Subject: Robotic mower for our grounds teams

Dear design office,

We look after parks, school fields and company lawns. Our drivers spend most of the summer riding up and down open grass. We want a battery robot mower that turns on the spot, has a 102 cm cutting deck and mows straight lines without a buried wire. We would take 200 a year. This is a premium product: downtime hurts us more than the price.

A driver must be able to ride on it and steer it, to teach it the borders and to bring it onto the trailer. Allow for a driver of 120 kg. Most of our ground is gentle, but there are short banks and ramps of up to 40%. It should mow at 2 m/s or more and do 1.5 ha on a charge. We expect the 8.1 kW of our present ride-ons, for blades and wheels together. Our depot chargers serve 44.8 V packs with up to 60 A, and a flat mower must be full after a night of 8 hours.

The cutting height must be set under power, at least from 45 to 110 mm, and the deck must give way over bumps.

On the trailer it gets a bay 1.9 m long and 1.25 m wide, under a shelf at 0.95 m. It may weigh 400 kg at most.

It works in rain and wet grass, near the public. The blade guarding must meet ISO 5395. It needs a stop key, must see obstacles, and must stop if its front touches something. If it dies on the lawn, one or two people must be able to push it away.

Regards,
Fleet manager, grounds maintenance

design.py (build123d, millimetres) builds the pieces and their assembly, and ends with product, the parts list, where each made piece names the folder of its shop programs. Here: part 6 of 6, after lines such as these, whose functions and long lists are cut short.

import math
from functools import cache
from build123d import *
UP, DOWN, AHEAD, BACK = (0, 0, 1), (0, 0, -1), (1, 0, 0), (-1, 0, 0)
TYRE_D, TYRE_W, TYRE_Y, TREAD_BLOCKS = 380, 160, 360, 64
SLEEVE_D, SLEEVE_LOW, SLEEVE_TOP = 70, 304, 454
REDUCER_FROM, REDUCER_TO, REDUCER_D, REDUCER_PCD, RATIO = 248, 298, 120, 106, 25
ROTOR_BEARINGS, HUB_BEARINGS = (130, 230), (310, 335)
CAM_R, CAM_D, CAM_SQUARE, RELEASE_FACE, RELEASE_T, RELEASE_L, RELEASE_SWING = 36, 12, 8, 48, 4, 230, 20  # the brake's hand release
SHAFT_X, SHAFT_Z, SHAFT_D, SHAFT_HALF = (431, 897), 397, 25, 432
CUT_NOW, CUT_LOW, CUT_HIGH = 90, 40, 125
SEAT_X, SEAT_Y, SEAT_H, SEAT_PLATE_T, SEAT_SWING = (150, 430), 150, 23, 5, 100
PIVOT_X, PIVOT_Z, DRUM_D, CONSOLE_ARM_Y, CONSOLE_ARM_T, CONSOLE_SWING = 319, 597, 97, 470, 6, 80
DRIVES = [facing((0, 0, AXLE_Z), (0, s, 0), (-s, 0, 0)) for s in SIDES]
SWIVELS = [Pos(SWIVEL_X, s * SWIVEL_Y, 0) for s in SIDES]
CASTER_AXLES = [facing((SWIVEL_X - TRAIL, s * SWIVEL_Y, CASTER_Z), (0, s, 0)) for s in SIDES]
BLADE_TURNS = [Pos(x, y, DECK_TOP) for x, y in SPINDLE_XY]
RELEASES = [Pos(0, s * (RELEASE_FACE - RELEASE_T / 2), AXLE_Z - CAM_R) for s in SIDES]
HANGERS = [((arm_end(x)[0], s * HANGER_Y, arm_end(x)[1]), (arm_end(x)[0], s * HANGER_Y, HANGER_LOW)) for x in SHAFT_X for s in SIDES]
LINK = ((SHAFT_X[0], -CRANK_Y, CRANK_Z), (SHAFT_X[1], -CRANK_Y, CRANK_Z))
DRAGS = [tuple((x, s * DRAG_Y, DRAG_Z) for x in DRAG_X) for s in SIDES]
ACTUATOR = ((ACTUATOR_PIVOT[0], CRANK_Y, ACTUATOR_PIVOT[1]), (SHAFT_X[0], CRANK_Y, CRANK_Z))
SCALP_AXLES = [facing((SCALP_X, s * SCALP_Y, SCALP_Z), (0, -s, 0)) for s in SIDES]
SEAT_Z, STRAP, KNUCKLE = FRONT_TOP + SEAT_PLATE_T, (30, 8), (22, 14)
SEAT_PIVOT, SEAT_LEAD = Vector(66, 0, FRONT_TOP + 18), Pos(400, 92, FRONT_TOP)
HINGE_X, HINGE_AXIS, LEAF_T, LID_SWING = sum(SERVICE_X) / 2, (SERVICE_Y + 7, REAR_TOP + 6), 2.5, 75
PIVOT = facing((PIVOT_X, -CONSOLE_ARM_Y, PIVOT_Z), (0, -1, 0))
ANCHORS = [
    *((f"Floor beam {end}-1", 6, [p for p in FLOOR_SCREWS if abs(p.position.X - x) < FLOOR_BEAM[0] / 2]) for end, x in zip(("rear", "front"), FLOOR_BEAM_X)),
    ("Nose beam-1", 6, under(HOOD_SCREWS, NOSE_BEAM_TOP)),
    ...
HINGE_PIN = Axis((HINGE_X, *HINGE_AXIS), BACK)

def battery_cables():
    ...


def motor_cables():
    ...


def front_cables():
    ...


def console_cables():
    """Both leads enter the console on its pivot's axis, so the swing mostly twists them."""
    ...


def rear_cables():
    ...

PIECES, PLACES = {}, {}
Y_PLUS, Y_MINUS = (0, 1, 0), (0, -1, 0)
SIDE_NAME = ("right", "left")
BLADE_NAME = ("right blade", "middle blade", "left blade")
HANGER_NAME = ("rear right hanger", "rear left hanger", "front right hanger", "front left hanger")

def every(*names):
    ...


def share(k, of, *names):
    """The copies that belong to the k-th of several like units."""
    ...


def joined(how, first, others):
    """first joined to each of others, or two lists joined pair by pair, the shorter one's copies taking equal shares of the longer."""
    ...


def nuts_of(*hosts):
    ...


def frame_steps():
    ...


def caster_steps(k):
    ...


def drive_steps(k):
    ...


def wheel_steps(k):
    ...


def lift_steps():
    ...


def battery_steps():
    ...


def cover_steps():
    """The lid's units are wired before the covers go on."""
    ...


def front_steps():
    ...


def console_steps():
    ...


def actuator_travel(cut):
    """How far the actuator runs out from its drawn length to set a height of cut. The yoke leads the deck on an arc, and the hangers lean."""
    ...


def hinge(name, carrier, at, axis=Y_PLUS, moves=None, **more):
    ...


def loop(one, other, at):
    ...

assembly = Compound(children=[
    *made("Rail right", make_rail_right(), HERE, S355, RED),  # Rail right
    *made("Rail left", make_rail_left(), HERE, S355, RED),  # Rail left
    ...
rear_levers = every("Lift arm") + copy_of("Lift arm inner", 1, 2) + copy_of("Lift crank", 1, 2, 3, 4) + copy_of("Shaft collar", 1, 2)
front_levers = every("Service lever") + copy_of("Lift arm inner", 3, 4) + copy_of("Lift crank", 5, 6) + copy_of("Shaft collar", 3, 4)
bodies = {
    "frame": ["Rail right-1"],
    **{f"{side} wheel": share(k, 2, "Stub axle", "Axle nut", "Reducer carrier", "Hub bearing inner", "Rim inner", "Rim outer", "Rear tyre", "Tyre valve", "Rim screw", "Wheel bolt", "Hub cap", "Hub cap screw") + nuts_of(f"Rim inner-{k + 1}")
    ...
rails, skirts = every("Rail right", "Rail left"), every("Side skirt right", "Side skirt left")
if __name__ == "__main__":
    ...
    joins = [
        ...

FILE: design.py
        *(join for one, other in (("Fork right", "Fork left"), ("Fork right", "Caster stem"), ("Fork left", "Caster stem")) for join in joined("weld", every(one), every(other))),
        *joined("weld", "Deck top-1", skirts + every("Front skirt", "Rear deflector", "Baffle", "Hanger bracket", "Deck lug", "Motor shield", "Cable tab", "Tie down right", "Tie down left")),
        *joined("weld", "Rear deflector-1", skirts + every("Rear tube")),
        *joined("weld", skirts, every("Scalp bracket")), *joined("weld", "Front skirt-1", every("Scalp bracket")), *joined("weld", "Yoke web-1", every("Yoke arm")),
        *joined("weld", "Hoop gusset-1", ["Rail right-1", "Side hoop-1"]),
        *joined("weld", "Lift shaft-1", rear_levers), *joined("weld", "Lift shaft-2", front_levers),
        *joined("weld", "Battery tub-1", every("Battery side right", "Battery side left")), *joined("weld", "Controller box-1", every("Controller side right", "Controller side left")),
        *joined("weld", "Console arm-1", every("Stop pin")),
        *(join for host in ("Console shelf-1", "Rear bracket right-1") for join in joined("weld", host, every("Shelf rib"))),
        *(join for seat, name in (("Caster sleeve", "Swivel bearing outer"), ("Caster sleeve", "Sleeve cap"), ("Caster hub", "Caster bearing outer"), ("Caster rim", "Caster tyre"),
                                  ("Rotor shaft", "Drive rotor"), ("Rotor shaft", "Rotor bearing inner"), ("Axle housing", "Hub bearing outer"), ("Axle housing", "Hub seal"),
                                  ("Stub axle", "Hub bearing inner"), ("Rim inner", "Rear tyre"), ("Rim outer", "Rear tyre"), ("Drive cover", "Drive grommet"), ("Drive cover", "Cam seal"),
                                  ("Spindle shaft", "Blade rotor"), ("Spindle shaft", "Spindle bearing inner"), ("Spindle nose", "Spindle seal"), ("Blade motor housing", "Motor grommet"),
                                  ("Battery lid", "Lid grommet"), ("Battery lid", "Lid collar"), ("Battery tub", "Breather"), ("Front cover", "Seat grommet"), ("Console tub", "Console grommet"), ("Rim outer", "Tyre valve"))
          for join in joined("press", every(seat), every(name))),
        *joined("press", every("Caster stem"), every("Swivel bearing inner")[::2]),
        *joined("press", every("Drive housing"), every("Rotor bearing outer")[1::2]),
        *joined("press", every("Spindle nose"), every("Spindle bearing outer")[::2]),
        *joined("press", "Controller box-1", every("Box grommet")[:6]), *joined("press", every("Controller side right", "Battery side right", "Battery side left", "Battery tub"), every("Box grommet")[6:]),
        *joined("press", every("Rear cover", "Service lid"), every("Hinge nut")),
        *joined("weld", every("Fender right", "Fender left"), every("Cup")),  # spin-welded
        *(join for host in dict.fromkeys(host for host, _, _ in ANCHORS) for join in joined("crimp", host, nuts_of(host))),
        *(join for names in (("Drive stator", "Blade stator"), ("Stator pin",)) for join in joined("press", every("Drive housing", "Blade motor housing"), every(*names))),
        *joined("press", rails, every("Rail plug")),
        *joined("glue", every("Rotor shaft"), every("Encoder magnet")),
        *(join for host, name in (("Battery tub", "Cell mat"), ("Battery lid", "Lid gasket"), ("Decking", "Cover gasket"), ("Decking", "Cable entry"), ("Seat plate", "Seat")) for join in joined("glue", every(host), every(name))),
        *joined("snap", every("Pin clip"), every("Pivot pin", "Clevis pin")),
    ]
    lowest, highest = actuator_travel(CUT_LOW), actuator_travel(CUT_HIGH)
    product = {
        "name": "Robotic zero-turn mower",
        "yearly": 200,
        "pieces": PIECES,
        "bodies": bodies,
        "joins": joins,
        "joints": [
            *(hinge(f"{side} {name}", "frame", drive * Pos(0, 0, z)) for name, z in (("wheel", TYRE_Y), ("rotor", ROTOR_BEARINGS[1])) for side, drive in zip(SIDE_NAME, DRIVES)),
            *(hinge(f"{side} swivel", "frame", swivel * Pos(0, 0, SLEEVE_LOW), UP, f"{side} fork") for side, swivel in zip(SIDE_NAME, SWIVELS)),
            *(hinge(f"{side} caster wheel", f"{side} fork", axle) for side, axle in zip(SIDE_NAME, CASTER_AXLES)),
            hinge("actuator", "frame", ACTUATOR[0]),
            # The actuator only pushes, so over a bump the deck floats up off it, as far as the collars' stops; the joint gives the driven travel, 40 to 125 mm of cut
            {"name": "deck lift", "type": "slide", "on": "actuator", "moves": "actuator rod", "at": list(ACTUATOR[1]), "axis": list((Vector(ACTUATOR[1]) - Vector(ACTUATOR[0])).normalized()), "range": [lowest, highest]},
            *(hinge(f"{end} lift shaft", "frame", (x, 0, SHAFT_Z)) for end, x in zip(("rear", "front"), SHAFT_X)),
            hinge("coupling link", "rear lift shaft", LINK[0]),
            *(hinge(name, f"{name.split()[0]} lift shaft", top) for name, (top, _) in zip(HANGER_NAME, HANGERS)),
            hinge("deck", HANGER_NAME[0], HANGERS[0][1]),
            hinge("yoke", "frame", DRAGS[0][0]),
            *(hinge(f"{side} brake release", "frame", lever, range=[-RELEASE_SWING, RELEASE_SWING], holds_by=share(k, 2, "Brake", "Brake cam")) for k, (side, lever) in enumerate(zip(SIDE_NAME, RELEASES))),
            *(hinge(name, "deck", spindle, DOWN) for name, spindle in zip(BLADE_NAME, BLADE_TURNS)),
            *(hinge(f"{side} scalp wheel", "deck", axle) for side, axle in zip(SIDE_NAME, SCALP_AXLES)),
            hinge("console", "frame", PIVOT, Y_MINUS, range=[0, CONSOLE_SWING], holds_by=["Friction washer-1", "Console arm-1"]),
            hinge("service lid", "frame", HINGE_PIN.position, BACK, range=[0, LID_SWING], holds_by=["Hinge base-1", "Hinge leaf-1"]),
            hinge("front lid", "frame", SEAT_PIVOT, Y_MINUS, range=[0, SEAT_SWING], holds_by=["Seat hinge base-1", "Seat hinge leaf-1"]),
        ],
        "loops": [
            loop("actuator rod", "rear lift shaft", ACTUATOR[1]),
            loop("coupling link", "front lift shaft", LINK[1]),
            *(loop(name, "deck", low) for name, (_, low) in zip(HANGER_NAME[1:], HANGERS[1:])),
            *(loop("yoke", "deck", front) for _, front in DRAGS),
        ],
        "stops": [
            *({"joint": "console", "at": angle, "between": ["Stop pin-1", "Pivot stand-1"]} for angle in (0, CONSOLE_SWING)),
            *({"joint": f"{side} brake release", "at": u * RELEASE_SWING, "between": share(k, 2, "Brake cam", "Brake")} for k, side in enumerate(SIDE_NAME) for u in (-1, 1)),
            {"joint": "service lid", "at": 0, "between": ["Service lid-1", "Rear cover-1"]},
            {"joint": "service lid", "at": LID_SWING, "between": ["Hinge leaf-1", "Hinge base-1"]},
            *({"joint": "front lid", "at": angle, "between": ["Seat hinge leaf-1", "Seat hinge base-1"]} for angle in (0, SEAT_SWING)),
        ],
        "couples": [{"follows": f"{side} rotor", "drive": f"{side} wheel", "ratio": RATIO, "between": [f"Reducer sun-{k + 1}", f"Reducer carrier-{k + 1}"], "unit": True} for k, side in enumerate(SIDE_NAME)],
        "drives": [
            *({"joint": f"{side} wheel", "by": [f"Drive stator-{k + 1}", f"Drive rotor-{k + 1}"], "rated": 100, "peak": 250, "speed": 780, "brake": True} for k, side in enumerate(SIDE_NAME)),
            *({"joint": name, "by": [f"Blade stator-{k + 1}", f"Blade rotor-{k + 1}"], "rated": 5, "peak": 12, "speed": 19800} for k, name in enumerate(BLADE_NAME)),
            {"joint": "deck lift", "by": ["Actuator case-1", "Actuator rod-1"], "rated": 2500, "peak": 2500, "speed": 9, "brake": True},
        ],
        "rolls": {"along": list(AHEAD), "wheels": [[f"{side} {name}", f"{tyre}-{k + 1}"] for name, tyre in (("wheel", "Rear tyre"), ("caster wheel", "Caster tyre")) for k, side in enumerate(SIDE_NAME)]},
        # Rails: 44.8 V from 14 LiFePO4 cells of 230 Ah, 201 A at full power with the losses, through the 250 A fuse, the disconnect switch and the contactor to the fuse box (50 mm2).
        #   12 V 25 A from the converter, which is fed ahead of the contactor, to the safety board, where each of six branches has a fuse to suit its lead.
        #   The converter runs only while key switch and cell monitor enable it, so a low cell takes every load off the pack.
        #   The charger feeds the battery's side of the contactor through the charge relay, which the monitor enables, so a flat pack can be charged; its pilot bars all drives.
        # Wheel motors (2 x 1.5 kW, 35 A, 90 A peak) and blade motors (3 x 1.7 kW, 40 A, 95 A peak): an inverter each (50 A, 120 A peak) on an 80 A fuse, fed by two cores of 10 mm2;
        #   3 x 6 mm2 with thermistor and Hall cores run through a socket under the box to each stator. Each wheel encoder has a lead to its inverter; CAN and the safe stop lines are looped through all five.
        # Brakes (2 x 1.7 A, with their release switches), contactor coil (0.25 A), lamps (1.5 A) and the deck actuator (5 A, with its potentiometer): outputs of the safety board, a lead each.
        # Stop key: each of its two contacts breaks the coil of one force-guided relay; the two in series feed brakes, actuator relays and safe stop lines.
        #   The inverters brake the blades into the battery, and the contactor opens a second later.
        # Safety edge, seat switch and charge pilot: a lead each to both controllers of the board, either of which drops its relay. The seat must be taken while the joystick drives.
        #   After a stop by the edge, both together allow a creep backward with the blades' line off.
        # Display, keypad and joystick: 12 V and CAN from the board by the console trunk. Nose sonars (12 V, CAN) and headlamps: a looped lead on each side from the board.
        # Lidar, side, fender and rear cameras, tail sonars and lamps, cell monitor and receiver: leads to the computer, which the board feeds (5.4 A). Antenna: coaxial lead to the receiver.
        "cables": [*battery_cables(), *motor_cables(), *front_cables(), *console_cables(), *rear_cables()],
        "order": [*frame_steps(), *drive_steps(0), *drive_steps(1), *lift_steps(), *battery_steps(), *front_steps(), *cover_steps(), *console_steps(), *caster_steps(0), *caster_steps(1), *wheel_steps(0), *wheel_steps(1)],
        "show": [
            {"move": {"deck lift": highest, "console": 45, "front lid": SEAT_SWING}, "seconds": 1},
            {"move": {"deck lift": lowest, "console": 0, "front lid": 0, **{name: 720 for name in BLADE_NAME}}, "seconds": 1.5},
            {"move": {"roll": 900, **{name: 3600 for name in BLADE_NAME}}, "seconds": 2.5, "steady": True},
            {"move": {"deck lift": 0, **{name: 4320 for name in BLADE_NAME}}, "seconds": 1},
        ],
        # The load is a rider of 120 kg, who sits against the raised front lid for mapping and loading.
        "carries": [{"on": ["Seat plate-1"], "newtons": 900}, {"on": every("Footplate right", "Footplate left"), "newtons": 300}],
        "tools": [{"on": "Seat-1", "at": [sum(SEAT_X) / 2, 0, SEAT_Z + SEAT_H], "payload_kg": 120}],
        "spec": {"grams": 300000, "volts": 44.8, "watts": 8100},
    }
